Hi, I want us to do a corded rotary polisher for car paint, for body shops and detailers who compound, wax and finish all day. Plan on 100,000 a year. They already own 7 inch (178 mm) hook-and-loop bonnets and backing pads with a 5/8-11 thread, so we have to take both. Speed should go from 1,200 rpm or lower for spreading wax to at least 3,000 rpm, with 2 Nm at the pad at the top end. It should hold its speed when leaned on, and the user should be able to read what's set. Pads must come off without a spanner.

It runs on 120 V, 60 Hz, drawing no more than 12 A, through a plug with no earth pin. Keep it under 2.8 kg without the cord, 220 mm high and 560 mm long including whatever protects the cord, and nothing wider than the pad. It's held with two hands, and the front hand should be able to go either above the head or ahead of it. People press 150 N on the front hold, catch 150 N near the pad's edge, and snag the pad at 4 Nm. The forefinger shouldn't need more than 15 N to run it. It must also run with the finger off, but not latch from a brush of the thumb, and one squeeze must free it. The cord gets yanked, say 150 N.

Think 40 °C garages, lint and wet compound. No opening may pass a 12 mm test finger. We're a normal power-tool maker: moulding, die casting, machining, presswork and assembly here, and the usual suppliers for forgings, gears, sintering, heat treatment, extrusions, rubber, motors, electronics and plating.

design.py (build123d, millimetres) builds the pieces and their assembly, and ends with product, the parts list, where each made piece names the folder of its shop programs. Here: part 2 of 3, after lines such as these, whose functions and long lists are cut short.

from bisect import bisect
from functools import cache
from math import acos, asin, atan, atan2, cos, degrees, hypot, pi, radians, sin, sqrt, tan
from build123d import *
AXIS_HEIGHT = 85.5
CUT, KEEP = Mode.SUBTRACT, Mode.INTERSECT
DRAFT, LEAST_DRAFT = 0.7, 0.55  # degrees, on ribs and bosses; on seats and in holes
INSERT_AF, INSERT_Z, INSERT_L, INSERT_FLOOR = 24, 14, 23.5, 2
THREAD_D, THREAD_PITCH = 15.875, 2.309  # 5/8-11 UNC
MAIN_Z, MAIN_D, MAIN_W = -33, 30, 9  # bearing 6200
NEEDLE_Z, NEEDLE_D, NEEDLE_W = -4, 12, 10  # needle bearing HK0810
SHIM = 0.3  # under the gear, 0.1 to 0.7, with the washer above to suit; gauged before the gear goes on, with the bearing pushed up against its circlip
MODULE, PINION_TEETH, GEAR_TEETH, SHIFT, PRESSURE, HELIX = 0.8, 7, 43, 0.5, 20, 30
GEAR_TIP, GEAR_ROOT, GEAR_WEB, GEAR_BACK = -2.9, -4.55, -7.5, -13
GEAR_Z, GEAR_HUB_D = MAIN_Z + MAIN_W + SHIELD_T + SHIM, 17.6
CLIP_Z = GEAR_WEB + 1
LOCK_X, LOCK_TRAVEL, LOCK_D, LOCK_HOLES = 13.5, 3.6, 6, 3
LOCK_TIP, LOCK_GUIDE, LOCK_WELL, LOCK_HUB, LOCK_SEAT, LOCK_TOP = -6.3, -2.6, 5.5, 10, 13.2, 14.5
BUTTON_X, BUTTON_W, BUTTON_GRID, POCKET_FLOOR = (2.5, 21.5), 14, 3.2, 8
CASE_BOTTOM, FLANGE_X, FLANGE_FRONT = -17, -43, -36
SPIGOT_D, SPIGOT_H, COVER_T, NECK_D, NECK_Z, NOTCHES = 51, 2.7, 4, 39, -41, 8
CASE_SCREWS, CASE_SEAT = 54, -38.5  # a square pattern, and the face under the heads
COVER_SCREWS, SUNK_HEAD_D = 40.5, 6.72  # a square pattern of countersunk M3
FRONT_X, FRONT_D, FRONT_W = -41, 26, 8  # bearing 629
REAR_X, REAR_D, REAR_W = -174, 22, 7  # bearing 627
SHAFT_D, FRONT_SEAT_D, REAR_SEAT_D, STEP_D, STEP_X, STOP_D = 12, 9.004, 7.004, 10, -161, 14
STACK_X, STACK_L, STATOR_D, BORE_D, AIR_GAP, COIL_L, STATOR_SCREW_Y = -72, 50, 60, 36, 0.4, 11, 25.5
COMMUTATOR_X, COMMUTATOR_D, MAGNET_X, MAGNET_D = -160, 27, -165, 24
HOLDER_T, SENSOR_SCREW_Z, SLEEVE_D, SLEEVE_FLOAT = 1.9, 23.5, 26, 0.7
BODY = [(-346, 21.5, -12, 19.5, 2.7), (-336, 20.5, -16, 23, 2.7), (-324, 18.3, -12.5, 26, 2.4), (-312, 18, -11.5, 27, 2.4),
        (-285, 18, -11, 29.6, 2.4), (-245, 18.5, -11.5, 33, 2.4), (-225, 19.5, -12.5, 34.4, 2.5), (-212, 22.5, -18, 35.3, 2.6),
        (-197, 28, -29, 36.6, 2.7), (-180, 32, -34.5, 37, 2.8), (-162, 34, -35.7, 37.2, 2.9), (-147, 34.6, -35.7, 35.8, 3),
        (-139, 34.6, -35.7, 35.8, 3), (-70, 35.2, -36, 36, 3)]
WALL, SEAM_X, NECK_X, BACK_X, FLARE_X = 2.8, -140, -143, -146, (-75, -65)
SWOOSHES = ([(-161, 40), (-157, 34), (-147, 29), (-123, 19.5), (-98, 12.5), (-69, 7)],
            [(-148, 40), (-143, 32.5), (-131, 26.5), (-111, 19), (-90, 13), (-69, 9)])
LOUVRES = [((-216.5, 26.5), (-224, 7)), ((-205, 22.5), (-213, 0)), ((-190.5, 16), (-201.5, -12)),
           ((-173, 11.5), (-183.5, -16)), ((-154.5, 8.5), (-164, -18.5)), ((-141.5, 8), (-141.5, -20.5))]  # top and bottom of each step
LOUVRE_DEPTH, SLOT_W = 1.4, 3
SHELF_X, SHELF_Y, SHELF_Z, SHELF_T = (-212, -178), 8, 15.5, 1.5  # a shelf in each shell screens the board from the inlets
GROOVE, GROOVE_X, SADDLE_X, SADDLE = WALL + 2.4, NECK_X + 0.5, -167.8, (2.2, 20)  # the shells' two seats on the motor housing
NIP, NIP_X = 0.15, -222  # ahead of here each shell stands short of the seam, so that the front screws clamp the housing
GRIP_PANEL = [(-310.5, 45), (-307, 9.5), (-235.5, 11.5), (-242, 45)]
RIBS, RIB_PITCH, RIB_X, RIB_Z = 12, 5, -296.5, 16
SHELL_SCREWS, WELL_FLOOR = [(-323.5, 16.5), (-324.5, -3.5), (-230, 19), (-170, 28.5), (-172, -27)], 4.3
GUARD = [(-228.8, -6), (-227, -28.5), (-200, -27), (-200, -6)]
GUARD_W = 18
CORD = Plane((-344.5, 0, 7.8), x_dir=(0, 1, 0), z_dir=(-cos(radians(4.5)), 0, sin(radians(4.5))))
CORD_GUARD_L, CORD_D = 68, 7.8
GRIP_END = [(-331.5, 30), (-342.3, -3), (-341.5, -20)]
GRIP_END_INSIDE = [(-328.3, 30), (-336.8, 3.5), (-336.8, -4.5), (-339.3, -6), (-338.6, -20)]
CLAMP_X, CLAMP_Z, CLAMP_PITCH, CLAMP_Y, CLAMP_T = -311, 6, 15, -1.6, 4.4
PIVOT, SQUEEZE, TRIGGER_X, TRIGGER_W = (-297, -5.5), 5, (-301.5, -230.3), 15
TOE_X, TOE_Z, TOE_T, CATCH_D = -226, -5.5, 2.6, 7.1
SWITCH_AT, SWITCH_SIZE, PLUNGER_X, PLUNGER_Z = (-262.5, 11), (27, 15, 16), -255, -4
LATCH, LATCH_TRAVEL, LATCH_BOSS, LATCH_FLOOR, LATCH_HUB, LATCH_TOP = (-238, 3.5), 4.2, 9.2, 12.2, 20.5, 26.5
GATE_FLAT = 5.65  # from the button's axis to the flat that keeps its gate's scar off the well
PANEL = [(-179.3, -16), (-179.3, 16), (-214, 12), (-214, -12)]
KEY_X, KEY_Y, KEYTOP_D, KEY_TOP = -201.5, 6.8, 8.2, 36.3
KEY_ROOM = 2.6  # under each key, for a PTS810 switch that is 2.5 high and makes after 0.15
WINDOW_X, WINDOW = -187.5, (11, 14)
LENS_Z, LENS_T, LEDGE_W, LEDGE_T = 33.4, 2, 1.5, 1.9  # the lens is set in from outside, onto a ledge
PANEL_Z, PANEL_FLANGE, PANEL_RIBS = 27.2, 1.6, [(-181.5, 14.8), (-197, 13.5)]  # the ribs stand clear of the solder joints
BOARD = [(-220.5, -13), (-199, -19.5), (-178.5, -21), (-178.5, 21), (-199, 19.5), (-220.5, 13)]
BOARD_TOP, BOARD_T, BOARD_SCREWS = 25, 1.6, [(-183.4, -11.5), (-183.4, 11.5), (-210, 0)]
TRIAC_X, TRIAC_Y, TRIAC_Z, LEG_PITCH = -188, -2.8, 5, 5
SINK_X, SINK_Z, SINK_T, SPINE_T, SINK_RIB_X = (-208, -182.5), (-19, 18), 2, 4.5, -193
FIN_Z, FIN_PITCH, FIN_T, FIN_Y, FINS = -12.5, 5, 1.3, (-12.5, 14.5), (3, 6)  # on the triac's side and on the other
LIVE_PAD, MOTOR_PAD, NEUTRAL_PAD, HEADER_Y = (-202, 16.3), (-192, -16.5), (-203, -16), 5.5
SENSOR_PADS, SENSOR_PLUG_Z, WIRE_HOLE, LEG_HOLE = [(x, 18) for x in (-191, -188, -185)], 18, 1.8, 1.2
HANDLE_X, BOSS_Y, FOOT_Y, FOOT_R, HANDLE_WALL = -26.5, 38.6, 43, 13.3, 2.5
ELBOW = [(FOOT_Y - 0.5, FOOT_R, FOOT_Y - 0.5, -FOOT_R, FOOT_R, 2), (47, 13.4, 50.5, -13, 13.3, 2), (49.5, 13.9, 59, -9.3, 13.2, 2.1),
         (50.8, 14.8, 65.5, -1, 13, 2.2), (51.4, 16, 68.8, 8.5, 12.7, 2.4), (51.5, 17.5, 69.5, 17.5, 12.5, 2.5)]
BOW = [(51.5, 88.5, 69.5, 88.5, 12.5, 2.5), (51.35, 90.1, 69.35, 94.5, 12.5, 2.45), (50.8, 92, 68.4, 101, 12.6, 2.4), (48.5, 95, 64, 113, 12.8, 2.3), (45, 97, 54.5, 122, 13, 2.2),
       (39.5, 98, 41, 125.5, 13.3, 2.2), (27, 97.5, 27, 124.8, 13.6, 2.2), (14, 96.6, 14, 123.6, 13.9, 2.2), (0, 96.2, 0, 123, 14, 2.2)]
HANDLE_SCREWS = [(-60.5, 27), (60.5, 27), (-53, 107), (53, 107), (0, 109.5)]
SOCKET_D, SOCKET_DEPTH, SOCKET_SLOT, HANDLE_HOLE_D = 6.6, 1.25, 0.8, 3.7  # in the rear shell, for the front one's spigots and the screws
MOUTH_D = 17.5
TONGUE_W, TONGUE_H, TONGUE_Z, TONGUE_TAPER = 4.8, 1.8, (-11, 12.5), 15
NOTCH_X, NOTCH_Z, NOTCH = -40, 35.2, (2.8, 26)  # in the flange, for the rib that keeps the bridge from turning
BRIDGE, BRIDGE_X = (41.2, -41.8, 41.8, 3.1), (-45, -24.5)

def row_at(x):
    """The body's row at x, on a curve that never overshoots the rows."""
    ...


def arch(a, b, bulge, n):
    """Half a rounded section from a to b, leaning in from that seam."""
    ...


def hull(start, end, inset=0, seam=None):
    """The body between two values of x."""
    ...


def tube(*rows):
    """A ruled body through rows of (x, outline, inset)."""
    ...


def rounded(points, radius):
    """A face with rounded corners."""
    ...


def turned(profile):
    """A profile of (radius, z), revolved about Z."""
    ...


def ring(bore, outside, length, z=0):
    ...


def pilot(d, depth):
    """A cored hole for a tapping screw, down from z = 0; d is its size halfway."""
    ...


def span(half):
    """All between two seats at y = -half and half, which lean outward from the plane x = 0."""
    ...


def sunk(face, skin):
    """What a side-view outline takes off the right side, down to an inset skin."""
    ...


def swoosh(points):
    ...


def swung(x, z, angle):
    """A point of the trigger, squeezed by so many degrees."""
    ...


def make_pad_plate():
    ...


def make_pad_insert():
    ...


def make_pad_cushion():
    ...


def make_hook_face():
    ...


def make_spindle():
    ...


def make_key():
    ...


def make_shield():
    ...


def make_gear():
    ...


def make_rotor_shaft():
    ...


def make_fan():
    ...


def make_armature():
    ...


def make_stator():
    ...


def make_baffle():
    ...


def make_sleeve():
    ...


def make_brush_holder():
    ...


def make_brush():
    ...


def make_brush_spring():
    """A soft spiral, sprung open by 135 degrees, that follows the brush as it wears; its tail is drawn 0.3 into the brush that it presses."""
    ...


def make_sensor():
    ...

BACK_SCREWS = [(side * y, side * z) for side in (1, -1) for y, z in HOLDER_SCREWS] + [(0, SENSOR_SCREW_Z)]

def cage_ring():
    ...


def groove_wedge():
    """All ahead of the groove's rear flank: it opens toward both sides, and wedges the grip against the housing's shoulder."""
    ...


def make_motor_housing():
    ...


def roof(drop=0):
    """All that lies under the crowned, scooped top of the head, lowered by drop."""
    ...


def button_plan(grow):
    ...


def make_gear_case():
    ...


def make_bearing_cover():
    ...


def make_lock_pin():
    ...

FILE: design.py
def make_lock_button():
    rim = POCKET_FLOOR + LOCK_TRAVEL
    with BuildPart() as room:
        with BuildSketch(Plane.XY.offset(rim)):
            add(button_plan(-1.5))
        extrude(amount=10, taper=1)
        add(roof(0.1), mode=KEEP)
        with Locations((LOCK_X + 2.5, 0, LOCK_SEAT + 3)):  # seat for the spring
            Box(16, BUTTON_W, 6, mode=CUT)
    with BuildPart() as grid:  # grooves for the thumb
        with BuildSketch(Plane.XY.offset(rim)):
            with Locations((sum(BUTTON_X) / 2, 0)), GridLocations(0, BUTTON_GRID, 1, 3):
                Rectangle(BUTTON_X[1] - BUTTON_X[0], 0.6)
            with Locations((BUTTON_X[0] + 2 * BUTTON_GRID, 0)), GridLocations(BUTTON_GRID, 0, 3, 1):
                Rectangle(0.6, BUTTON_W)
            add(button_plan(-1.3), mode=KEEP)
        extrude(amount=12)
        add(roof(-1.2), mode=CUT)
    with BuildPart() as p:
        with BuildSketch(Plane.XY.offset(rim)):
            add(button_plan(0))
        extrude(amount=12, taper=1)
        add(roof(-1.5), mode=KEEP)
        fillet([e for e in p.edges() if e.bounding_box().min.Z > rim + 1 and (abs(e.center().Y) > 1 or abs(e.center().X - 12) > 8)], 0.8)
        add(room.part, mode=CUT)
        add(grid.part, mode=CUT)
        with Locations((LOCK_X, 0)):
            add(turned([(0, LOCK_HUB), (3.8, LOCK_HUB), (3.9, LOCK_SEAT), (0, LOCK_SEAT)]))
            add(ring(0, 4, LOCK_TOP - LOCK_HUB, LOCK_HUB), mode=CUT)
    return p.part


def panel_plan(grow=0):
    with BuildSketch() as s:
        add(rounded(PANEL, (4, 4, 11, 11)))
        if grow:
            offset(amount=grow)
    return s.face()


def upright(face, bottom, top, taper=0):
    with BuildPart() as p:
        with BuildSketch(Plane.XY.offset(bottom)):
            add(face)
        extrude(amount=top - bottom, taper=taper)
    return p.part


def make_key_panel():
    with BuildPart() as room:
        add(upright(panel_plan(-1.6), PANEL_Z, 40, 1))
        add(hull(-222, -172, 2.1), mode=KEEP)
        with BuildSketch(Plane.XY.offset(LENS_Z - LEDGE_T)):
            with Locations((WINDOW_X, 0)):
                Rectangle(WINDOW[0] + 3.6, WINDOW[1] + 3.6)
        extrude(amount=7, taper=-1, mode=CUT)
    with BuildPart() as p:
        add(upright(panel_plan(), PANEL_Z, 40, 1))
        add(upright(panel_plan(PANEL_FLANGE), PANEL_Z, PANEL_Z + PANEL_FLANGE))
        add(room.part, mode=CUT)
        with BuildSketch(Plane.XY.offset(BOARD_TOP)):
            with Locations(*BOARD_SCREWS):
                Circle(2.9)
        extrude(amount=14, taper=-DRAFT)
        with BuildSketch(Plane.XY.offset(BOARD_TOP + 1)):  # holds the keypad down
            with Locations((KEY_X - 2, 0)):
                Rectangle(10, 1.4)
        extrude(amount=12, taper=-DRAFT)
        add(hull(-222, -172, -0.2), mode=KEEP)
        add([Plane((x, y, BOARD_TOP), z_dir=(0, 0, -1)) * pilot(2.4, 9.2) for x, y in BOARD_SCREWS], mode=CUT)
        with Locations((KEY_X, 0, 40)), GridLocations(0, 2 * KEY_Y, 1, 2):
            Hole(KEYTOP_D / 2 + 0.25, 9)
        with BuildSketch(Plane.XY.offset(LENS_Z)):
            with Locations((WINDOW_X, 0)):
                RectangleRounded(*WINDOW, 1)
        extrude(amount=5, taper=-2, mode=CUT)
        with BuildSketch(Plane.XY.offset(LENS_Z)):
            with Locations((WINDOW_X, 0)):
                RectangleRounded(WINDOW[0] - 2 * LEDGE_W, WINDOW[1] - 2 * LEDGE_W, 0.5)
        extrude(amount=-LEDGE_T, taper=-2, mode=CUT)
    return p.part


def make_lens():
    with BuildPart() as p:
        with BuildSketch():
            RectangleRounded(WINDOW[0] - 0.2, WINDOW[1] - 0.2, 1)
        extrude(amount=LENS_T)
    return p.part


def make_keypad():
    r, top = KEYTOP_D / 2, KEY_TOP - BOARD_TOP
    with BuildPart() as p:
        with BuildSketch():
            SlotCenterToCenter(2 * KEY_Y, 10.8, rotation=90)
        extrude(amount=1)
        with GridLocations(0, 2 * KEY_Y, 1, 2):
            add(turned([(0, 1), (r + 1, 1), (r, 3), (r, top - 0.5), (r - 0.5, top), (0, top)]))
            add(turned([(0, 0), (r + 0.3, 0), (r + 0.3, 1), (r - 0.5, KEY_ROOM), (0, KEY_ROOM)]), mode=CUT)  # a thin web lets the key sink on its switch
        with BuildSketch(Plane.XY.offset(top)):
            with GridLocations(0, 2 * KEY_Y, 1, 2):
                Rectangle(1.1, 5.4)
            with Locations((0, -KEY_Y)):
                Rectangle(5.4, 1.1)
        extrude(amount=-0.5, mode=CUT)
    return p.part


def make_board():
    with BuildPart() as p:
        with BuildSketch():
            Polygon(*BOARD)
            with Locations(*BOARD_SCREWS):
                Circle(1.6, mode=CUT)
            with Locations(LIVE_PAD, MOTOR_PAD):
                Circle(WIRE_HOLE / 2, mode=CUT)
            with Locations((TRIAC_X, TRIAC_Y)), GridLocations(LEG_PITCH, 0, 3, 1):
                Circle(LEG_HOLE / 2, mode=CUT)
        extrude(amount=BOARD_T)
    return p.part


def make_display():
    with BuildPart() as p:
        with Locations((0, 0, 4.6)):
            Box(12, 15, 3.2)
        with Locations((0, HEADER_Y, 1.5)):
            Box(10, 1.6, 3)
    return p.part


def make_triac():
    """TO-220, its legs spread for the mains."""
    with BuildPart() as p:
        with BuildSketch(Plane.XZ):
            with Locations((0, 5)):
                Rectangle(10, 15.6)
            Circle(1.85, mode=CUT)
        extrude(amount=1.3)
        with Locations((0, -2.25, 8.3)):
            Box(10, 4.5, 9)
        reach = BOARD_TOP + 0.8 - TRIAC_Z
        with BuildSketch(Plane.XZ.offset(-TRIAC_Y - SINK_T / 2 - 0.25)):
            for k in (-1, 0, 1):
                path = [(k * 2.54, 12), (k * 2.54, 14), (k * LEG_PITCH, 16), (k * LEG_PITCH, reach)]
                Polygon(*[(x + 0.5, z) for x, z in path], *[(x - 0.5, z) for x, z in path[::-1]])
        extrude(amount=0.5)
    return p.part


def sink_section():
    """An extruded comb in y and z: a spine for the triac, fins on both sides, and a tongue for the shells' ribs."""
    with BuildSketch() as s:
        with Locations((-SINK_T / 2, SINK_Z[1])):
            Rectangle(SINK_T, SINK_Z[1] - SINK_Z[0], align=(Align.MIN, Align.MAX))
            Rectangle(SPINE_T, SINK_Z[1] - FIN_Z + FIN_T / 2, align=(Align.MIN, Align.MAX))
        for y, count in zip(FIN_Y, FINS):
            with Locations(*[(y / 2, FIN_Z + k * FIN_PITCH) for k in range(count)]):
                Rectangle(abs(y), FIN_T)
    return s.face()


def make_heat_sink():
    with BuildPart() as p:
        with BuildSketch(Plane.YZ.offset(SINK_X[0])):
            add(sink_section())
        extrude(amount=SINK_X[1] - SINK_X[0], dir=(1, 0, 0))
        with Locations(Plane.XZ.offset(SINK_T / 2)), Locations((TRIAC_X, TRIAC_Z)):
            Hole(1.5, SPINE_T)
    return p.part


def behind(points):
    """All that lies behind a line in the side view, on the right."""
    with BuildPart() as p:
        for y, lean in ((-2, 0), (25, 1)):
            with BuildSketch(Plane.XZ.offset(y)):
                Polygon((-360, 30), (-360, -20), *[(x + lean, z) for x, z in points[::-1]])
        loft()
    return p.part


@cache
def grip_skin():
    """The outside of a grip shell, as on the right."""
    with BuildPart() as p:
        add(hull(BODY[0][0], SEAM_X, 0, 0))
        add(behind(GRIP_END), mode=CUT)
        add(split(CORD * turned([(0, 0.4), (12, 0), (12.6, -0.6), (13, -11.5), (0, -11.5)]), Plane.XZ, mode=Mode.PRIVATE))
        with BuildSketch(Plane.XZ):
            add(rounded(GUARD, (1, 6, 1, 1)))
        guard = extrude(amount=GUARD_W / 2, taper=2, mode=Mode.PRIVATE)
        add(guard.fillet(2.5, guard.faces().sort_by(Axis.Y)[0].edges().group_by(Axis.Z)[0]))
        for points, depth in zip(SWOOSHES, (0.5, 1)):
            add(sunk(swoosh(points), hull(-165, -64, depth, 1)), mode=CUT)
        with BuildSketch() as ribbing:
            add(rounded(GRIP_PANEL, (2, 13, 4, 2)))
            offset(amount=-1.2, mode=CUT)
            with Locations(*[(RIB_X + k * RIB_PITCH, RIB_Z) for k in range(RIBS)]):
                Polygon((-0.4, 0), (2, 0), (-2, 25), (-4.4, 25))
        add(sunk(ribbing.sketch, hull(-316, -228, 0.7, 1)), mode=CUT)
        for (top, bottom), (next_top, next_bottom) in zip(LOUVRES, LOUVRES[1:]):  # each scale ramps down toward its rear
            slant = (next_top[0] - next_bottom[0]) / (next_top[1] - next_bottom[1])
            ramp = (LOUVRE_DEPTH - 0.3) / (next_bottom[0] + slant * (bottom[1] - next_bottom[1]) - bottom[0])
            shear = Matrix([[1, 0, 0, 0], [-ramp, 1, ramp * slant, 0.3 + ramp * (next_top[0] - slant * next_top[1])], [0, 0, 1, 0]])
            skin = hull(BODY[0][0], SEAM_X, 0, 0).transform_geometry(shear).fuse(Solid.make_box(130, 9, 58, Plane((-250, -5, -26))))
            add(sunk(Face(Wire.make_polygon([top, bottom, next_bottom, next_top])), skin), mode=CUT)
    return p.part


@cache
def grip_openings():
    """What the core forms through the wall: room for key panel, trigger and cord guard, and the gap at the front screws."""
    with BuildPart() as p:
        add(upright(panel_plan(0.15), PANEL_Z, 40))
        add(upright(panel_plan(PANEL_FLANGE + 0.15), PANEL_Z - 0.05, PANEL_Z + PANEL_FLANGE + 0.05))
        with BuildSketch(Plane.XZ.offset(-1)):
            Polygon((TRIGGER_X[0] - 0.9, -30), (TRIGGER_X[1] + 1.1, -30), (TRIGGER_X[1] + 1.1, -6), (TRIGGER_X[0] - 0.9, -6))
        extrude(amount=TRIGGER_W / 2 + 1.4, taper=1)
        add(CORD * turned([(0, 3), (7.7, 3), (7.7, -2.5), (10.1, -2.5), (10.1, -6.6), (4.6, -6.6), (4.6, -8.4), (9.5, -8.6), (9.5, -13), (0, -13)]))
        with Locations((NIP_X, 0, 0)):
            Box(SEAM_X + 1 - NIP_X, 2 * NIP, 80, align=(Align.MIN, Align.CENTER, Align.CENTER))
    return p.part

@cache
def grip_room():
    """The inside of a grip shell, as on the right, with what both shells carry."""
    length, width, height = SWITCH_SIZE
    stop, rest = swung(TOE_X - 1, TOE_Z + TOE_T, SQUEEZE), FIN_Z - FIN_T / 2 - 0.2
    with BuildPart() as p:
        add(hull(BODY[0][0], NECK_X + 1, WALL, 1))
        add(groove_wedge(), mode=CUT)  # leaves the rib that fills the housing's groove
        add(behind(GRIP_END_INSIDE), mode=CUT)
        add(tube((NECK_X - 1, row_at(SEAM_X), GROOVE), (SEAM_X + 1, row_at(SEAM_X), GROOVE)))
        with BuildSketch(Plane.XZ.offset(10)):  # the saddle that bears on the rear bearing's cage
            with Locations((SADDLE_X, 0)):
                Rectangle(*SADDLE)
        add(extrude(amount=23, taper=-LEAST_DRAFT, mode=Mode.PRIVATE) - cage_ring(), mode=CUT)
        with BuildSketch(Plane.XZ.offset(-1)):
            add(rounded(GUARD, (1, 6, 1, 1)))
            offset(amount=-2.3, kind=Kind.INTERSECTION)
        extrude(amount=GUARD_W / 2 - 1.3, taper=2)
        with BuildSketch(Plane.XZ.offset(width / 2 - 2)):  # cradle for the switch
            with Locations(SWITCH_AT):
                Rectangle(length + 3.6, height + 3.6)
        cradle = extrude(amount=15, taper=-DRAFT, mode=Mode.PRIVATE)
        with BuildSketch(Plane.XZ):
            with Locations(SWITCH_AT):
                Rectangle(length + 0.2, height + 0.2)
        pocket = extrude(amount=width / 2 + 0.05, mode=Mode.PRIVATE)
        with BuildSketch(Plane.XZ.offset(width / 2)):
            with Locations(SWITCH_AT), GridLocations(length / 2 + 0.6, 0, 2, 1):
                Rectangle(length / 2 - 0.9, height - 0.4)
        add(cradle - pocket - extrude(amount=15, taper=DRAFT, mode=Mode.PRIVATE), mode=CUT)
        ribs = [(0, [(TOE_X - 3, -13), (TOE_X - 0.6, -13), (TOE_X - 0.6, TOE_Z), (TOE_X - 3, TOE_Z)]),  # the trigger's two stops
                (4.2, [(stop.X - 1, stop.Y), (stop.X, stop.Y), (stop.X + 0.6, stop.Y + 0.1), (stop.X + 0.6, 16), (stop.X - 1, 16)]),
                (SINK_T / 2 + 0.05, [(SINK_RIB_X - 0.8, -34), (SINK_RIB_X + 0.8, -34), (SINK_RIB_X + 0.8, rest), (SINK_RIB_X - 0.8, rest)]),
                (SHELF_Y, [(SHELF_X[0], SHELF_Z), (SHELF_X[1], SHELF_Z), (SHELF_X[1], SHELF_Z + SHELF_T), (SHELF_X[0], SHELF_Z + SHELF_T)])]
        ribs += [(y, [(x - 0.8, BOARD_TOP + 0.6), (x + 0.8, BOARD_TOP + 0.6), (x + 0.8, 38), (x - 0.8, 38)]) for x, y in PANEL_RIBS]
        ribs += [(0, [(x - 1, z * 1.11), (x + 1, z * 1.11), (x + 1, z * 1.4), (x - 1, z * 1.4)]) for x, z in SHELL_SCREWS[3:]]
        for y, outline in ribs:
            with BuildSketch(Plane.XZ.offset(y)):
                Polygon(*outline)
            extrude(amount=36 - y, taper=-LEAST_DRAFT, mode=CUT)
        for y, d in ((TRIGGER_W / 2 + 0.3, 7), (3.5, 4)):  # the trigger's pivot
            with BuildSketch(Plane.XZ.offset(y)):
                with Locations(PIVOT):
                    Circle(d / 2)
            extrude(amount=14, taper=-LEAST_DRAFT, mode=CUT)
    return p.part


def lap(outer, inner):
    """Strips along the seam, between two depths under the skin."""
    with BuildSketch() as s:
        for edge, way, spans in ((2, -1, ((-327, -217), (-165, -161))), (1, 1, ((-319, -305), (-196, -179), (-165, -148)))):
            for start, end in spans:
                xs = [start + (end - start) * k / 8 for k in range(9)]
                a, b = ([(x, row_at(x)[edge] + way * depth) for x in xs] for depth in (outer, inner))
                with BuildLine():
                    Spline(*a)
                    Spline(*b)
                    Line(a[0], b[0])
                    Line(a[-1], b[-1])
                make_face()
    return s.sketch


def inlets():
    """The open slots at the back of three louvres."""
    with BuildPart() as p:
        with BuildSketch(Plane.XZ.offset(15)):
            for (x0, z0), (x1, z1) in LOUVRES[1:4]:
                Polygon((x0 + 0.2, z0 - 1.6), (x1 + 1.1, z1 + 1), (x1 + 1 + SLOT_W, z1 + 0.4), (x0 + SLOT_W, z0 - 2.6))
            with Locations((SHELF_X[0], SHELF_Z - 0.6)):  # the rear one is shut above the shelf
                Rectangle(20, 10, align=Align.MIN, mode=CUT)
        extrude(amount=22, taper=-DRAFT)
    return p.part


def screw_wells():
    with BuildPart() as p:
        with BuildSketch(Plane.XZ.offset(WELL_FLOOR)):
            with Locations(*SHELL_SCREWS):
                Circle(4)
        extrude(amount=32, taper=-DRAFT)
    return p.part


def make_right_shell():
    with BuildPart() as room:
        add(grip_room())
        with BuildSketch(Plane.XZ):
            with Locations(*SHELL_SCREWS):
                Circle(5.8)
        extrude(amount=36, taper=-DRAFT, mode=CUT)
    with BuildPart() as p:
        add(grip_skin())
        for cutter in (room.part, grip_openings(), inlets(), screw_wells()):
            add(cutter, mode=CUT)
        with BuildSketch(Plane.XZ):
            with Locations(*SHELL_SCREWS):
                Circle(2.2)
        extrude(amount=WELL_FLOOR, mode=CUT)
        with BuildSketch(Plane.XZ):
            add(lap(1.45, WALL + 0.5))
        extrude(amount=1.7, mode=CUT)
    return p.part


LATCH_PLANE = Plane.XZ.shift_origin((LATCH[0], 0, LATCH[1]))


def latch_well():
    return LATCH_PLANE * turned([(0, LATCH_FLOOR), (6.25, LATCH_FLOOR), (6.45, 24), (0, 24)])


CLAMP_SCREWS = [(CLAMP_X, CLAMP_Z + side * CLAMP_PITCH / 2) for side in (1, -1)]


def make_left_shell():
    with BuildPart() as room:
        add(grip_room())
        for y, places in ((0, SHELL_SCREWS), (CLAMP_Y, CLAMP_SCREWS)):
            with BuildSketch(Plane.XZ.offset(max(y, 0))):
                with Locations(*places):
                    Circle(4.1)
                    Circle(1.7, mode=CUT)
            extrude(amount=36, taper=-LEAST_DRAFT, mode=CUT)
        with BuildSketch(Plane.XZ.offset(CORD_D / 2 - 0.6)):  # saddle under the cord
            with Locations((CLAMP_X, CLAMP_Z)):
                Rectangle(2, CLAMP_PITCH - 6)
        extrude(amount=16, taper=-DRAFT, mode=CUT)
        add(LATCH_PLANE * turned([(0, LATCH_BOSS), (8, LATCH_BOSS), (8.2, 22), (0, 22)]), mode=CUT)
    with BuildPart() as p:
        add(grip_skin())
        add(LATCH_PLANE * turned([(0, 14), (8.3, 14), (8, 21), (7.5, 21.5), (0, 21.5)]))
        for cutter in (room.part, grip_openings(), inlets(), latch_well(), LATCH_PLANE * ring(0, 4.2, 4, LATCH_BOSS)):
            add(cutter, mode=CUT)
        with BuildSketch(Plane.XZ):
            with Locations(*CLAMP_SCREWS):
                Circle(4.1)
                Circle(1.7, mode=CUT)
        extrude(amount=CLAMP_Y)
        with BuildSketch(Plane.XZ.offset(NIP)):
            add(lap(1.6, WALL - 0.25))
        extrude(amount=-1.5 - NIP)
    return p.part.mirror(Plane.XZ)


TRIGGER_TOP = [(TRIGGER_X[0] - 1, -1.5), (PIVOT[0] + 4, -1.5), (PIVOT[0] + 8, PLUNGER_Z), (-245, PLUNGER_Z), (-242, 5.5), (-233.5, 5.5), (-232.5, TOE_Z + TOE_T), (TOE_X + 1, TOE_Z + TOE_T)]


def trigger_side(lift):
    """All between the trigger's underside, raised by lift, and its top edge."""
    with BuildPart() as p:
        with BuildSketch(Plane.XZ):
            with BuildLine():
                FilletPolyline((TRIGGER_X[0] - 1, -10.4 + lift), (-236 + lift / 3, -16.8 + lift), (TOE_X + 1, -26 + lift * 1.2), radius=10)
                Polyline((TOE_X + 1, -26 + lift * 1.2), (TOE_X + 1, 8), (TRIGGER_X[0] - 1, 8), (TRIGGER_X[0] - 1, -10.4 + lift))
            make_face()
        extrude(amount=10, both=True)
    return p.part


def make_trigger():
    back, front = TRIGGER_X
    with BuildPart() as room:
        with BuildSketch(Plane.XY.offset(8)):
            with Locations(((back + front) / 2, 0)):
                RectangleRounded(front - back - 3.6, TRIGGER_W - 3.7, 1)
        extrude(amount=-32, taper=DRAFT)
        add(trigger_side(2.4), mode=KEEP)
        with BuildSketch(Plane.XY.offset(PLUNGER_Z)):  # the pad that works the switch
            with Locations((PLUNGER_X, 0)):
                Rectangle(1.6, TRIGGER_W)
                Rectangle(8, 1.6)
        extrude(amount=-14, taper=-DRAFT, mode=CUT)
    with BuildPart() as p:
        with BuildSketch(Plane.XY.offset(8)):
            with Locations(((back + front) / 2, 0)):
                Rectangle(front - back + 0.3, TRIGGER_W + 0.3)
        extrude(amount=-34, taper=DRAFT)
        add(trigger_side(0), mode=KEEP)
        fillet([e for e in p.edges() if e.bounding_box().max.Z < -9 and abs(e.center().Y) > 7], 3)
        with Locations(((front - 1 + TOE_X) / 2, 0, TOE_Z + TOE_T / 2)):
            Box(TOE_X - front + 1, TRIGGER_W - 3, TOE_T)
        with BuildSketch(Plane.XZ):
            Polygon(*TRIGGER_TOP[::-1], (back - 1, 9), (TOE_X + 1, 9))
        extrude(amount=10, both=True, mode=CUT)
        add(room.part, mode=CUT)
        with BuildSketch(Plane.XZ):
            with Locations(PIVOT):
                Circle(2.17)
            with Locations(swung(*LATCH, -SQUEEZE)):  # the lock-on pin catches in here
                Circle(CATCH_D / 2)
        extrude(amount=10, both=True, mode=CUT)
    return p.part


def make_switch():
    length, width, height = SWITCH_SIZE
    with BuildPart() as p:
        Box(length, width, height)
        with GridLocations(length + 3, 5, 2, 2):  # terminals
            Box(3, 0.8, 4.8)
        with Locations((PLUNGER_X - SWITCH_AT[0], 0, -height / 2)):
            Cylinder(2.55, 14, mode=CUT)
    return p.part


def latch_pin_profile():
    return [(0, LATCH_BOSS - 1.1), (3, LATCH_BOSS - 1.1), (3, LATCH_BOSS), (2, LATCH_BOSS), (2, LATCH_TOP - 2.3), (1.7, LATCH_TOP - 2), (0, LATCH_TOP - 2)]


def make_latch_pin():
    return turned(latch_pin_profile())


def make_latch_button():
    rim = LATCH_FLOOR + LATCH_TRAVEL
    with BuildPart() as p:
        add(turned([(0, LATCH_TOP), (5.85, LATCH_TOP), (6, rim), (4.8, rim), (4.65, LATCH_TOP - 2), (3.45, LATCH_TOP - 2), (3.35, LATCH_HUB),
                    (1.96, LATCH_HUB), (1.96, LATCH_TOP - 2), (0, LATCH_TOP - 2)]))
        fillet(p.edges().sort_by(Axis.Z)[-1], 1.2)
        with BuildSketch(Plane.XZ):
            Polygon((GATE_FLAT, rim), (7, rim), (7, LATCH_TOP), (GATE_FLAT - 0.1, LATCH_TOP))
        extrude(amount=3, both=True, mode=CUT)
    return p.part


def make_cord_clamp():
    with BuildPart() as p:
        with BuildSketch():
            SlotCenterToCenter(CLAMP_PITCH, 8.4, rotation=90)
            with GridLocations(0, CLAMP_PITCH, 1, 2):
                Circle(2.2, mode=CUT)
        extrude(amount=CLAMP_T, taper=1)
        with BuildSketch(Plane.YZ):  # squeezes the cord by 1.2
            with Locations((0, CLAMP_Y - 0.6)):
                Circle(CORD_D / 2)
        extrude(amount=5, both=True, mode=CUT)
    return p.part


def make_cord_guard():
    end = CORD_GUARD_L
    with BuildPart() as p:
        add(turned([(4.9, -6.5), (10, -6.5), (10, -2.6), (7.7, -2.6), (6.5, end - 3), (7.7, end - 3), (7.7, end), (CORD_D / 2 + 0.1, end)]))
        fillet(p.edges().filter_by(GeomType.CIRCLE).filter_by(lambda e: e.radius > 7 and e.center().Z > 0), 1.1)
    return p.part


def handle_body(way, inset=0, seam=0):
    """Half of the loop, on one side of its seam; inset gives the room inside."""
    def across(y0, z0, y1, z1, depth, n):
        a, b = Vector(-way * seam, y0, z0), Vector(-way * seam, y1, z1)
        step = (b - a).normalized() * inset
        return Wire([arch(a + step, b - step, Vector(way * (depth - inset + seam), 0, 0), n), Edge.make_line(b - step, a + step)])

    def other(rows):
        return [(-y0, z0, -y1, z1, depth, n) for y0, z0, y1, z1, depth, n in rows[::-1]]

    runs = [ELBOW, [ELBOW[-1], BOW[0]], BOW + other(BOW[:-1]), other([ELBOW[-1], BOW[0]]), other(ELBOW)]
    first, *rest = (Solid.make_loft([across(*row) for row in rows]) for rows in runs)
    return first.fuse(*rest, glue=True)


def tongues(groove=False):
    """Tapered keys on both feet, pointed below; or their grooves in the bridge, shut at that end and flared at the other."""
    w, (bottom, top) = TONGUE_W / 2, TONGUE_Z
    side = [(1, bottom), (w, bottom + 1.5), *([(w, top - 1), (w + 2, top + 3)] if groove else [(w, top)])]
    with BuildPart() as p:
        with BuildSketch(Plane.XZ.offset(-FOOT_Y - 0.5)):
            Polygon(*side, *[(-x, z) for x, z in side[::-1]])
        extrude(amount=TONGUE_H + 0.5, taper=TONGUE_TAPER)
        mirror(about=Plane.XZ)
    return p.part


def handle_shell(way, boss_d):
    """One shell with its ribs, bosses and feet."""
    seam = Plane((0, 0, 0), x_dir=(0, way, 0), z_dir=(way, 0, 0))
    with BuildPart() as room:
        add(handle_body(way, HANDLE_WALL, 1))
        add(span(FOOT_Y + HANDLE_WALL - 0.07), mode=CUT)
        with BuildSketch(seam):
            with Locations(*HANDLE_SCREWS):
                Circle(boss_d / 2)
        extrude(amount=18, taper=-DRAFT, mode=CUT)
        with BuildSketch(seam.offset(1.7)):
            with Locations(*[(y, z) for y in (-60.5, 60.5) for z in (27, 46, 64, 82)]):
                Rectangle(20, 1.4)
            with Locations((-28, 111), (0, 111), (28, 111)):
                Rectangle(1.4, 32)
        extrude(amount=15, taper=-DRAFT, mode=CUT)
    with BuildPart() as p:
        add(handle_body(way))
        add([room.part, span(FOOT_Y)], mode=CUT)
        add(split(tongues(), seam, mode=Mode.PRIVATE))
        add(handle_mouths(), mode=CUT)
    return p.part


def handle_mouths():
    with BuildPart() as p:
        Cylinder(MOUTH_D / 2, 144, rotation=(90, 0, 0))
        add(span(FOOT_Y + HANDLE_WALL - 0.07), mode=CUT)
        Cylinder(4.3, 2 * FOOT_Y + 10, rotation=(90, 0, 0))
    return p.part


def make_front_handle():
    with BuildPart() as p:
        add(handle_shell(1, 6.4))
        with BuildSketch(Plane.YZ):  # spigots and pilot holes
            with Locations(*HANDLE_SCREWS):
                Circle(3.2)
        extrude(amount=-1.2)
        add([Plane((-1.2, y, z), z_dir=(-1, 0, 0)) * pilot(2.4, 10.7) for y, z in HANDLE_SCREWS], mode=CUT)
    return p.part


HANDLE_SEAT = -4.2


def handle_wells():
    well = turned([(0, HANDLE_SEAT), (3.2, HANDLE_SEAT), (3.35, -18), (0, -18)])
    return [Plane.YZ * Pos(*place) * well for place in HANDLE_SCREWS]


def make_rear_handle():
    *outer, middle = HANDLE_SCREWS
    with BuildPart() as p:
        add(handle_shell(-1, 9.6))
        add(handle_wells(), mode=CUT)
        with Locations(Plane.YZ), Locations(*HANDLE_SCREWS):
            Hole(HANDLE_HOLE_D / 2, 5)
        with BuildSketch(Plane.YZ):  # the middle spigot locates; the others lie in slots that point at it, so the shells may shrink unequally
            with Locations(middle):
                Circle(SOCKET_D / 2)
            for y, z in outer:
                with Locations((y, z)):
                    SlotCenterToCenter(SOCKET_SLOT, SOCKET_D, rotation=degrees(atan2(z - middle[1], y - middle[0])))
        extrude(amount=-SOCKET_DEPTH, mode=CUT)
    return p.part


def boss_way():
    """The way by which the bridge slides down over the gear case's bosses."""
    with BuildPart() as p:
        with BuildSketch(Plane.XZ):
            with Locations((HANDLE_X, 0)):
                Circle(9.2)
                Polygon((9.2, 0), (0, 9.2), (-20, 9.2), (-20, -20), (9.6, -20))
        extrude(amount=FOOT_Y, both=True)
        add(Pos(HANDLE_X, 0, 9.3) * Rot(0, 90, 0) * span(BOSS_Y - 0.04), mode=KEEP)
    return p.part


def make_bridge():
    back, front = BRIDGE_X
    with BuildPart() as band:
        add(tube((back, BRIDGE, 0), (front + 1, BRIDGE, 0)))
        with BuildSketch(Plane.XZ):
            Polygon((back, 0), (front + 0.4, 0), (front - 0.3, 45), (back + 0.7, 45))
        extrude(amount=45, both=True, mode=KEEP)
        fillet([e for e in band.faces().sort_by(Axis.X)[-1].edges() if e.center().Z > 1], 1.5)
    with BuildPart() as room:
        add(tube((back - 1, BRIDGE, 2.7), (front, BRIDGE, 2.7)))
        with BuildSketch(Plane.XZ):
            Polygon((back - 1, -20), (front - 1.9, -20), (front - 2.9, 45), (back - 1, 45))
        extrude(amount=45, both=True, mode=KEEP)
    with BuildPart() as cheeks:
        Cylinder(FOOT_R + 0.2, 2 * FOOT_Y + 1, rotation=(90, 0, 0))
        add(span(FOOT_Y), mode=KEEP)
        add(Rot(0, 90, 0) * span(34.5), mode=CUT)
    with BuildPart() as p:
        add(band.part)
        with BuildSketch(Plane.YZ.offset(front - 5)):  # the arch that lets the cooling air out
            with BuildLine():
                FilletPolyline((-33.5, -1), (-32.5, 13), (-19.5, 31), (0, 34), (19.5, 31), (32.5, 13), (33.5, -1), radius=(5, 4, 60, 4, 5))
                Line((33.5, -1), (-33.5, -1))
            make_face()
        extrude(amount=10, mode=CUT)
        with Locations((HANDLE_X, 0, 0)):
            add(cheeks.part)
        add([room.part, boss_way()], mode=CUT)
        with BuildSketch(Plane.XY.offset(NOTCH_Z + 0.3)):
            with Locations((NOTCH_X, 0)):
                RectangleRounded(NOTCH[0] - 0.3, NOTCH[1] - 1, 0.6)
        extrude(amount=4.6, taper=-1)
        for turn in (0, 90):  # the handle stands upright or points forward
            add(Pos(HANDLE_X, 0, 0) * Rot(0, turn, 0) * tongues(groove=True), mode=CUT)
        with Locations((HANDLE_X, 0, 0)):
            Cylinder(4.3, 2 * FOOT_Y + 1, rotation=(90, 0, 0), mode=CUT)
    return p.part


# Standard parts, drawn simply
def screw(d, length, head_d, head_h, point=0, socket=0):
    tip = [(d * 0.1, -length), (d / 2, point - length)] if point else [(d * 0.4, -length), (d / 2, d * 0.1 - length)]
    with BuildPart() as p:
        add(turned([(0, -length), *tip, (d / 2, 0), (head_d / 2, 0), (head_d / 2, head_h * (0.9 if socket else 0.55)), (head_d * (0.45 if socket else 0.33), head_h), (0, head_h)]))
        with BuildSketch(Plane.XY.offset(head_h)):
            if socket:
                RegularPolygon(socket / 2, 6, major_radius=False)
            else:
                Rectangle(d, d / 4)
                Rectangle(d / 4, d)
        extrude(amount=-head_h * 0.55, mode=CUT)
    return p.part


def countersunk(d, length, head_d, socket):
    with BuildPart() as p:
        add(turned([(0, -length), (d * 0.4, -length), (d / 2, d * 0.1 - length), (d / 2, (d - head_d) / 2), (head_d / 2, 0), (0, 0)]))
        with BuildSketch():
            RegularPolygon(socket / 2, 6, major_radius=False)
        extrude(amount=-0.44 * d, mode=CUT)
    return p.part


def tapping(d, length):
    return screw(d, length, 1.9 * d, 0.83 * d, point=0.8 * d)


def circlip(bore, outside, thickness, gap, offset=0):
    with BuildPart() as p:
        with BuildSketch():
            Circle(outside / 2)
            with Locations((offset, 0)):
                Circle(bore / 2, mode=CUT)
            Rectangle(outside, gap, align=(Align.MIN, Align.CENTER), mode=CUT)
        extrude(amount=thickness)
    return p.part


def make_plug():
    # The blades are those of NEMA 1-15P, polarized
    with BuildPart() as p:
        with BuildSketch():
            add(rounded([(0, -6), (0, 6), (-16, 7), (-22, 12), (-38, 12), (-38, -12), (-22, -12), (-16, -7)], 2))
        extrude(amount=16)
        for y, width in ((6.35, 6.35), (-6.35, 7.9)):
            with Locations((-46, y, 8)):
                Box(16, 1.5, width)
    return p.part


def make_lock_spring():
    return ring(8.4, 9.6, LOCK_SEAT - LOCK_WELL)


def make_latch_spring():
    return ring(5.2, 6.2, LATCH_HUB - LATCH_FLOOR)


if __name__ == "__main__":
    head = Pos(0, 0, AXIS_HEIGHT)
    rotor, handle = head * Rot(0, 90, 0), head * Pos(HANDLE_X, 0, 0)
    latch = head * Pos(LATCH[0], 0, LATCH[1]) * Rot(-90, 0, 0)
    forward, backward, right, left, down = Rot(0, 90, 0), Rot(0, -90, 0), Rot(90, 0, 0), Rot(-90, 0, 0), Rot(180, 0, 0)
    corners = [(a / 2, b / 2) for a in (1, -1) for b in (1, -1)]
    holder, brush, brush_spring, small_screw = make_brush_holder(), make_brush(), make_brush_spring(), tapping(3, 10)
    board_z = BOARD_TOP - BOARD_T
    assembly = Compound(children=[
        head * make_gear_case(),  # Gear case-1
        head * make_bearing_cover(),  # Bearing cover-1
        head * make_motor_housing(),  # Motor housing-1
        head * make_left_shell(),  # Left shell-1
        head * make_right_shell(),  # Right shell-1
        handle * make_front_handle(),  # Front handle-1
        handle * make_rear_handle(),  # Rear handle-1
        head * make_bridge(),  # Bridge-1
        make_pad_plate(),  # Pad plate-1
        make_pad_insert(),  # Pad insert-1
        make_pad_cushion(),  # Pad cushion-1
        make_hook_face(),  # Hook face-1
        head * make_spindle(),  # Spindle-1
        head * make_key(),  # Key-1
        head * make_gear(),  # Gear-1
        head * Pos(0, 0, MAIN_Z + MAIN_W) * make_shield(),  # Shield-1

        head * Pos(0, 0, GEAR_Z - SHIM) * ring(10.1, 16, SHIM),  # Mesh shim-1
        head * Pos(0, 0, GEAR_WEB) * ring(10.1, 16, 1),  # Gear washer-1
        head * Pos(0, 0, CLIP_Z) * circlip(9.6, 13.2, 1, 1.5),  # Spindle circlip-1
        head * Pos(0, 0, MAIN_Z) * turned([(5, 0.6), (5.6, 0), (8.2, 0), (8.2, MAIN_W), (5.6, MAIN_W), (5, MAIN_W - 0.6)]),  # Main inner ring-1
        head * Pos(0, 0, MAIN_Z) * ring(16.7, MAIN_D, MAIN_W),  # Main outer ring-1
        head * Pos(0, 0, MAIN_Z + MAIN_W) * circlip(27.2, 31.4, 1.2, 5, 0.8),  # Cover circlip-1
        head * Pos(0, 0, NEEDLE_Z) * ring(8.02, NEEDLE_D, NEEDLE_W),  # Needle bearing-1
        head * Pos(LOCK_X, 0, 0) * make_lock_pin(),  # Lock pin-1
        head * make_lock_button(),  # Lock button-1
        head * Pos(LOCK_X, 0, LOCK_WELL) * make_lock_spring(),  # Lock spring-1
        head * Pos(LOCK_X, 0, LOCK_GUIDE - 0.7) * Rot(0, 0, 90) * circlip(4, 9, 0.7, 3.3),  # Lock clip-1
        rotor * make_rotor_shaft(),  # Rotor shaft-1
        rotor * make_armature(),  # Armature-1
        rotor * make_fan(),  # Fan-1
        rotor * Pos(0, 0, MAGNET_X) * ring(STEP_D + 0.04, MAGNET_D, STEP_X - MAGNET_X),  # Magnet ring-1
        rotor * Pos(0, 0, FRONT_X) * ring(9, 14.4, FRONT_W),  # Front inner ring-1
        rotor * Pos(0, 0, FRONT_X) * ring(14.7, FRONT_D, FRONT_W),  # Front outer ring-1
        rotor * Pos(0, 0, FRONT_X - 1.2) * circlip(23.2, 27.2, 1.2, 5, 0.8),  # Case circlip-1
        rotor * Pos(0, 0, FRONT_X + FRONT_W) * circlip(8.6, 12, 1, 1.5),  # Rotor circlip-1
        rotor * Pos(0, 0, REAR_X) * ring(7, 11.8, REAR_W),  # Rear inner ring-1
        rotor * Pos(0, 0, REAR_X) * ring(12.1, REAR_D, REAR_W),  # Rear outer ring-1
        rotor * make_sleeve(),  # Bearing sleeve-1
        rotor * make_stator(),  # Stator-1
        head * make_baffle(),  # Baffle-1
        *[head * Rot(turn, 0, 0) * holder for turn in (0, 180)],  # Brush holder
        *[head * Rot(turn, 0, 0) * brush for turn in (0, 180)],  # Brush
        *[head * Rot(turn, 0, 0) * brush_spring for turn in (0, 180)],  # Brush spring
        head * make_sensor(),  # Speed sensor-1
        head * make_key_panel(),  # Key panel-1
        head * Pos(WINDOW_X, 0, LENS_Z) * make_lens(),  # Lens-1
        head * Pos(KEY_X, 0, BOARD_TOP) * make_keypad(),  # Keypad-1
        head * Pos(0, 0, board_z) * make_board(),  # Board-1
        head * Pos(WINDOW_X, 0, BOARD_TOP) * make_display(),  # Display-1
        head * Pos(TRIAC_X, -SINK_T / 2, TRIAC_Z) * make_triac(),  # Triac-1
        head * make_heat_sink(),  # Heat sink-1
        head * make_trigger(),  # Trigger-1
        head * Pos(SWITCH_AT[0], 0, SWITCH_AT[1]) * make_switch(),  # Switch-1
        head * Pos(PLUNGER_X, 0, PLUNGER_Z) * turned([(0, 0), (1, 0), (2.5, 1), (2.5, 9.5), (0, 9.5)]),  # Switch plunger-1
        latch * make_latch_pin(),  # Lock-on pin-1
        latch * make_latch_button(),  # Lock-on button-1
        latch * Pos(0, 0, LATCH_FLOOR) * make_latch_spring(),  # Lock-on spring-1
        head * Pos(CLAMP_X, CLAMP_Y, CLAMP_Z) * right * make_cord_clamp(),  # Cord clamp-1
        head * CORD.location * make_cord_guard(),  # Cord guard-1
        Pos(-520, 40, 0) * make_plug(),  # Plug-1
        *[head * Pos(a * COVER_SCREWS, b * COVER_SCREWS, CASE_BOTTOM - COVER_T) * down * countersunk(3, 10, SUNK_HEAD_D, 2) for a, b in corners],  # Cover screw
        *[head * Pos(CASE_SEAT, a * CASE_SCREWS, b * CASE_SCREWS) * forward * tapping(4, 18) for a, b in corners],  # Case screw
        *[head * Pos(STACK_X, side * STATOR_SCREW_Y, 0) * forward * tapping(4, 70) for side in (1, -1)],  # Stator screw
        *[head * Pos(BACK_X - HOLDER_T, y, z) * backward * small_screw for y, z in BACK_SCREWS],  # Holder screw
        *[head * Pos(x, y, board_z) * down * small_screw for x, y in BOARD_SCREWS],  # Board screw
        head * Pos(TRIAC_X, -SINK_T / 2 - 1.3, TRIAC_Z) * right * screw(3, 6, 5.6, 2.4),  # Triac screw-1
        *[head * Pos(x, CLAMP_Y - CLAMP_T, z) * right * tapping(4, 16) for x, z in CLAMP_SCREWS],  # Clamp screw
        *[head * Pos(x, -WELL_FLOOR, z) * right * tapping(4, 16) for x, z in SHELL_SCREWS],  # Shell screw
        *[handle * Pos(HANDLE_SEAT, y, z) * backward * tapping(3, 12) for y, z in HANDLE_SCREWS],  # Handle screw
        *[handle * side * Pos(0, 0, FOOT_Y + HANDLE_WALL) * ring(8.4, 16, 1.6) for side in (left, right)],  # Handle washer
        *[handle * side * Pos(0, 0, FOOT_Y + HANDLE_WALL + 1.6) * screw(8, 20, 13, 8, socket=6) for side in (left, right)],  # Handle bolt
    ])

    def made(name, material, finish):
        return {name: {"folder": name.lower().replace(" ", "_").replace("-", "_"), "material": material, "finish": finish}}

    def bought(name, what, finish="steel", **more):
        return {name: {"bought": what, "finish": finish, **more}}

    def copies(name, count):
        return [f"{name}-{k + 1}" for k in range(count)]

    def put(names, way, travel):
        return {"put": [f"{names}-1"] if isinstance(names, str) else names, "from": way, "travel": travel}

    def group(name, first, *steps):
        return {"group": name, "steps": [{"put": [first]}, *steps]}

    def at(x, y, z):
        return [x, y, z + AXIS_HEIGHT]

    def wire(d, colour, *points):
        """A lead through points; at each it heads from the point before toward the next."""
        ways = [(Vector(points[min(k + 1, len(points) - 1)]) - Vector(points[max(k - 1, 0)])).normalized() for k in range(len(points))]
        return {"d": d, "finish": colour, "through": [["frame", at(*point), list(way)] for point, way in zip(points, ways)]}

    UP, DOWN, FRONT, REAR, LEFT, RIGHT = [0, 0, 1], [0, 0, -1], [1, 0, 0], [-1, 0, 0], [0, 1, 0], [0, -1, 0]
    SWITCH = "two-pole power tool switch 125 V 15 A, screw terminals, spring return 14 N, makes at 1.8 of 4.5 mm"
    HOLDER = "carbon brush holder 6 x 10, brass on thermoset, with spiral spring 2.5 N, 1.7 N after 6 mm of wear"
    NYLON, GREY, DARK = "PA6-GF30", "#c9cbcd plastic", "#8d9094 plastic"
    product = {
        "name": "Rotary polisher",
        "yearly": 100000,
        "stands": False,
        "pieces": {
            **made("Gear case", "aluminium A380", "aluminium"),
            **made("Bearing cover", "aluminium A380", "aluminium"),
            **made("Motor housing", NYLON + " V0", GREY),
            **made("Left shell", NYLON + " V0", GREY),
            **made("Right shell", NYLON + " V0", GREY),
            **made("Front handle", NYLON, GREY),
            **made("Rear handle", NYLON, GREY),
            **made("Bridge", NYLON, GREY),
            **made("Pad plate", NYLON, GREY),
            **made("Pad cushion", "foam", "light grey foam"),
            **made("Hook face", "fabric", "grey fabric"),
            **made("Spindle", "case-hardening steel 16MnCr5", "steel"),
            **made("Gear", "sintered steel", "steel"),
            **made("Shield", "steel DC01", "steel"),
            **made("Lock pin", "bolt steel 23MnB4", "steel"),
            **made("Lock button", "PA6", DARK),
            **made("Lock spring", "spring steel", "steel"),
            **made("Rotor shaft", "case-hardening steel 16MnCr5", "steel"),
            **made("Fan", NYLON, "black plastic"),
            **made("Bearing sleeve", "rubber NBR", "black rubber"),
            **made("Baffle", NYLON + " V0", "black plastic"),
            **made("Key panel", "PC-ABS V0", GREY),
            **made("Lens", "PC", "clear"),
            **made("Keypad", "silicone", DARK),
            **made("Board", "FR4", "green"),
            **made("Heat sink", "aluminium 6063-T6", "aluminium"),
            **made("Trigger", NYLON, DARK),
            **made("Lock-on pin", "cold-heading steel C10C", "zinc steel"),
            **made("Lock-on button", "PA6", DARK),
            **made("Lock-on spring", "spring steel", "steel"),
            **made("Cord clamp", NYLON, "black plastic"),
            **made("Cord guard", "TPE", GREY),
            **bought("Pad insert", f"blind hexagon moulding insert 5/8-11 UNC, {INSERT_AF} x {INSERT_L}", "zinc steel",
                     threads=[{"male": False, "d": THREAD_D, "pitch": THREAD_PITCH, "from": [0, 0, INSERT_Z + INSERT_FLOOR], "to": [0, 0, INSERT_Z + INSERT_L]}]),
            **bought("Key", "Woodruff key DIN 6888 3 x 3.7"),
            **bought("Mesh shim", "shim washer DIN 988 10 x 16 x 0.3"),
            **bought("Gear washer", "shim washer DIN 988 10 x 16 x 1"),
            **bought("Spindle circlip", "circlip DIN 471 10 x 1", flexible=True),
            **bought("Rotor circlip", "circlip DIN 471 9 x 1", flexible=True),
            **bought("Cover circlip", "circlip DIN 472 30 x 1.2", flexible=True),
            **bought("Case circlip", "circlip DIN 472 26 x 1.2", flexible=True),
            **bought("Lock clip", "DIN6799 4"),
            **{f"{place} {part} ring": {"bought": f"BEARING {size} C3"}  # the rotor's two have light seals, for its speed
               for place, size in (("Main", "6200-2RS"), ("Front", "629-2RSL"), ("Rear", "627-2RSL")) for part in ("inner", "outer")},
            **bought("Needle bearing", "drawn cup needle bearing HK0810"),
            **bought("Armature", "armature with commutator, double insulated, for universal motor 120 V 1200 W, 21500 rpm; "
                     "wound on the shaft, commutator turned on the journals, balanced with fan and magnet to G6.3", "copper", grams=400),
            **bought("Stator", "wound two-pole field to suit the armature, 120 V, with push-on terminals", grams=560),
            **bought("Magnet ring", "bonded ferrite ring magnet 24 x 10 x 4, 8 poles", "black", grams=6),
            **bought("Brush holder", HOLDER, "brass", grams=5),
            **bought("Brush", "carbon brush 6 x 10 x 12 with braid", "black", grams=1.5),
            **bought("Brush spring", HOLDER, flexible=True),
            **bought("Speed sensor", "Hall speed sensor 5 V 2 mA, potted, with 3-pin plug", "black plastic", grams=1.5),
            **bought("Display", "two-digit LCD module 5 V 0.2 mA, I2C", "black plastic", grams=2),
            **bought("Triac", "triac BTA16-600CW, insulated TO-220", "black plastic", grams=2),
            **bought("Switch", SWITCH, "black plastic", grams=14),
            **bought("Switch plunger", SWITCH, "red plastic", grams=0.3),
            **bought("Plug", "mains plug NEMA 1-15P 125 V 15 A, on 2 m of cord SJT 2 x 16 AWG", "black plastic", grams=20),
            **{name: {"bought": what, "finish": "zinc steel"} for name, what in {
                "Cover screw": "ISO10642 M3x10 with locking patch", "Case screw": "TAPPING 4x18", "Stator screw": "TAPPING 4x70", "Holder screw": "TAPPING 3x10",
                "Board screw": "TAPPING 3x10", "Triac screw": "ISO7045 M3x6 with locking patch", "Clamp screw": "TAPPING 4x16",
                "Shell screw": "TAPPING 4x16", "Handle screw": "TAPPING 3x12", "Handle washer": "ISO7089 M8", "Handle bolt": "ISO4762 M8x20 with locking patch"}.items()},
        },
        "bodies": {
            "frame": ["Gear case-1"],
            "rotor": ["Rotor shaft-1", "Armature-1", "Fan-1", "Magnet ring-1", "Front inner ring-1", "Rear inner ring-1", "Rotor circlip-1"],
            "spindle": ["Spindle-1", "Key-1", "Gear-1", "Shield-1", "Mesh shim-1", "Gear washer-1", "Spindle circlip-1", "Main inner ring-1"],
            "pad": ["Pad plate-1", "Pad insert-1", "Pad cushion-1", "Hook face-1"],
            "lock": ["Lock pin-1", "Lock button-1", "Lock clip-1"],
            "trigger": ["Trigger-1"],
            "plunger": ["Switch plunger-1"],
            "lock-on": ["Lock-on pin-1", "Lock-on button-1"],
        },
        "joins": [[f"{a}-1", f"{b}-1", how] for a, b, how in [
            ("Pad plate", "Pad insert", "overmould"), ("Pad cushion", "Pad plate", "glue"), ("Hook face", "Pad cushion", "glue"),
            ("Main inner ring", "Spindle", "press"), ("Gear", "Spindle", "press"), ("Main outer ring", "Bearing cover", "press"),
            ("Needle bearing", "Gear case", "press"), ("Front outer ring", "Gear case", "press"), ("Front inner ring", "Rotor shaft", "press"),
            ("Rear inner ring", "Rotor shaft", "press"), ("Armature", "Rotor shaft", "press"), ("Fan", "Rotor shaft", "press"),
            ("Magnet ring", "Rotor shaft", "glue"), ("Bearing sleeve", "Rear outer ring", "press"), ("Lock button", "Lock pin", "press"),
            ("Lock-on button", "Lock-on pin", "press"), ("Lens", "Key panel", "glue"), ("Display", "Board", "solder"), ("Triac", "Board", "solder"),
            ("Left shell", "Motor housing", "clamp"), ("Right shell", "Motor housing", "clamp")]],
        "joints": [
            {"name": "motor", "type": "hinge", "on": "frame", "moves": "rotor", "at": at(FRONT_X, 0, 0), "axis": FRONT},
            {"name": "spindle", "type": "hinge", "on": "frame", "moves": "spindle", "at": at(0, 0, MAIN_Z), "axis": DOWN},
            {"name": "pad", "type": "screw", "on": "spindle", "moves": "pad", "at": [0, 0, INSERT_Z], "axis": DOWN, "pitch": THREAD_PITCH, "range": [0, 10 * 360],
             "after": {"lock": LOCK_TRAVEL}, "comes_out": True, "lifted": True, "holds_by": ["Pad insert-1", "Spindle-1"]},
            {"name": "lock", "type": "slide", "on": "frame", "moves": "lock", "at": at(LOCK_X, 0, 0), "axis": DOWN, "range": [0, LOCK_TRAVEL]},
            {"name": "trigger", "type": "hinge", "on": "frame", "moves": "trigger", "at": at(PIVOT[0], 0, PIVOT[1]), "axis": RIGHT, "range": [0, SQUEEZE],
             "holds_by": "hand"},
            {"name": "plunger", "type": "slide", "on": "frame", "moves": "plunger", "at": at(PLUNGER_X, 0, PLUNGER_Z), "axis": UP, "range": [0, 4.5]},
            {"name": "lock-on", "type": "slide", "on": "frame", "moves": "lock-on", "at": at(LATCH[0], LATCH_BOSS, LATCH[1]), "axis": RIGHT,
             "range": [0, LATCH_TRAVEL], "after": {"trigger": SQUEEZE}},
        ],
        "stops": [{"joint": joint, "at": end, "between": [f"{a}-1", f"{b}-1"]} for joint, end, a, b in [
            ("pad", 0, "Pad insert", "Spindle"), ("lock", 0, "Lock clip", "Gear case"), ("lock", LOCK_TRAVEL, "Lock button", "Gear case"),
            ("trigger", 0, "Trigger", "Left shell"), ("trigger", SQUEEZE, "Trigger", "Left shell"),
            ("lock-on", 0, "Lock-on pin", "Left shell"), ("lock-on", LATCH_TRAVEL, "Lock-on button", "Left shell")]],
        "couples": [{"follows": "spindle", "drive": "motor", "ratio": PINION_TEETH / GEAR_TEETH, "between": ["Gear-1", "Rotor shaft-1"]}],
        "followers": [{"joint": "plunger", "between": ["Switch plunger-1", "Trigger-1"], "toward": -1}],
        "springs": [
            {"copy": "Lock spring-1", "from": ["frame", at(LOCK_X, 0, LOCK_WELL)], "to": ["lock", at(LOCK_X, 0, LOCK_SEAT)]},
            {"copy": "Lock-on spring-1", "from": ["frame", at(LATCH[0], LATCH_FLOOR, LATCH[1])], "to": ["lock-on", at(LATCH[0], LATCH_HUB, LATCH[1])]}],
        "cables": [
            wire(CORD_D, "black rubber", (-520, 40, 8 - AXIS_HEIGHT), (-500, 40, 10 - AXIS_HEIGHT), (-478, 26, -40), (-462, 6, 6),
                 *(tuple(CORD.from_local_coords((0, 0, z))) for z in (CORD_GUARD_L + 12, CORD_GUARD_L, 30, -8)), (CLAMP_X - 5, 0, CLAMP_Z), (CLAMP_X + 8, 0, CLAMP_Z)),
            *[wire(2.4, colour, (CLAMP_X + 8, side * 1.4, CLAMP_Z), (-292, side * 2.5, 9), (-279, side * 2.5, 11)) for side, colour in ((1, "black plastic"), (-1, "white plastic"))],
            wire(2.4, "black plastic", (-246, 2.5, 11), (-236, 2.2, 10.6), (-225, 2.2, 10.5), (-217, 6, 17), (-210, 11.5, 19.2), (-203.5, 15.8, 19.8), (*LIVE_PAD, 22), (*LIVE_PAD, board_z)),
            wire(1.4, "white plastic", (-246, -2.5, 12.5), (-236, -0.2, 11.5), (-225, -0.2, 11.5), (-217, -6, 17), (-210, -11.5, 18.8), (-204.5, -15.5, 19.4), (*NEUTRAL_PAD, 22),
                 (*NEUTRAL_PAD, board_z)),
            wire(2.4, "white plastic", (-246, -2.5, 10), (-225, -2.2, 9), (-210, -8.5, 3), (-195, -9, 2), (-184, -9, 1.5), (-180.2, -7, -4), (-180.2, -3, -14), (-176, -1.5, -18), (-162, 0, -19.5),
                 (-149, 0, -23), (STACK_X - STACK_L - COIL_L, 0, -23)),
            wire(2.4, "red plastic", (*MOTOR_PAD, board_z), (*MOTOR_PAD, 22), (-189.5, -16.5, 19.3), (-176, -15, 19), (-160, -13, 19.5), (-148, -13, 21), (-141, -13, 21),
                 (STACK_X - STACK_L - COIL_L, -12, 20)),
            *[wire(2, "red plastic", (STACK_X - STACK_L - COIL_L, side * 15, side * -17.5), (-141, side * 16, side * -19.3), (-148, side * 16.3, side * -19.3),
                   (-154, side * 18, side * -13), (-155, side * 18, side * -3.8)) for side in (1, -1)],
            *[wire(1, "blue plastic", (MAGNET_X - 6, y, SENSOR_PLUG_Z), (-174, y, SENSOR_PLUG_Z + 0.2), (-179 + y, 9 - y, 18.8), (x + 2, pad_y - 2, 19), (x, pad_y, 21.5), (x, pad_y, board_z))
              for y, (x, pad_y) in zip((-1.5, 0, 1.5), SENSOR_PADS)],
        ],
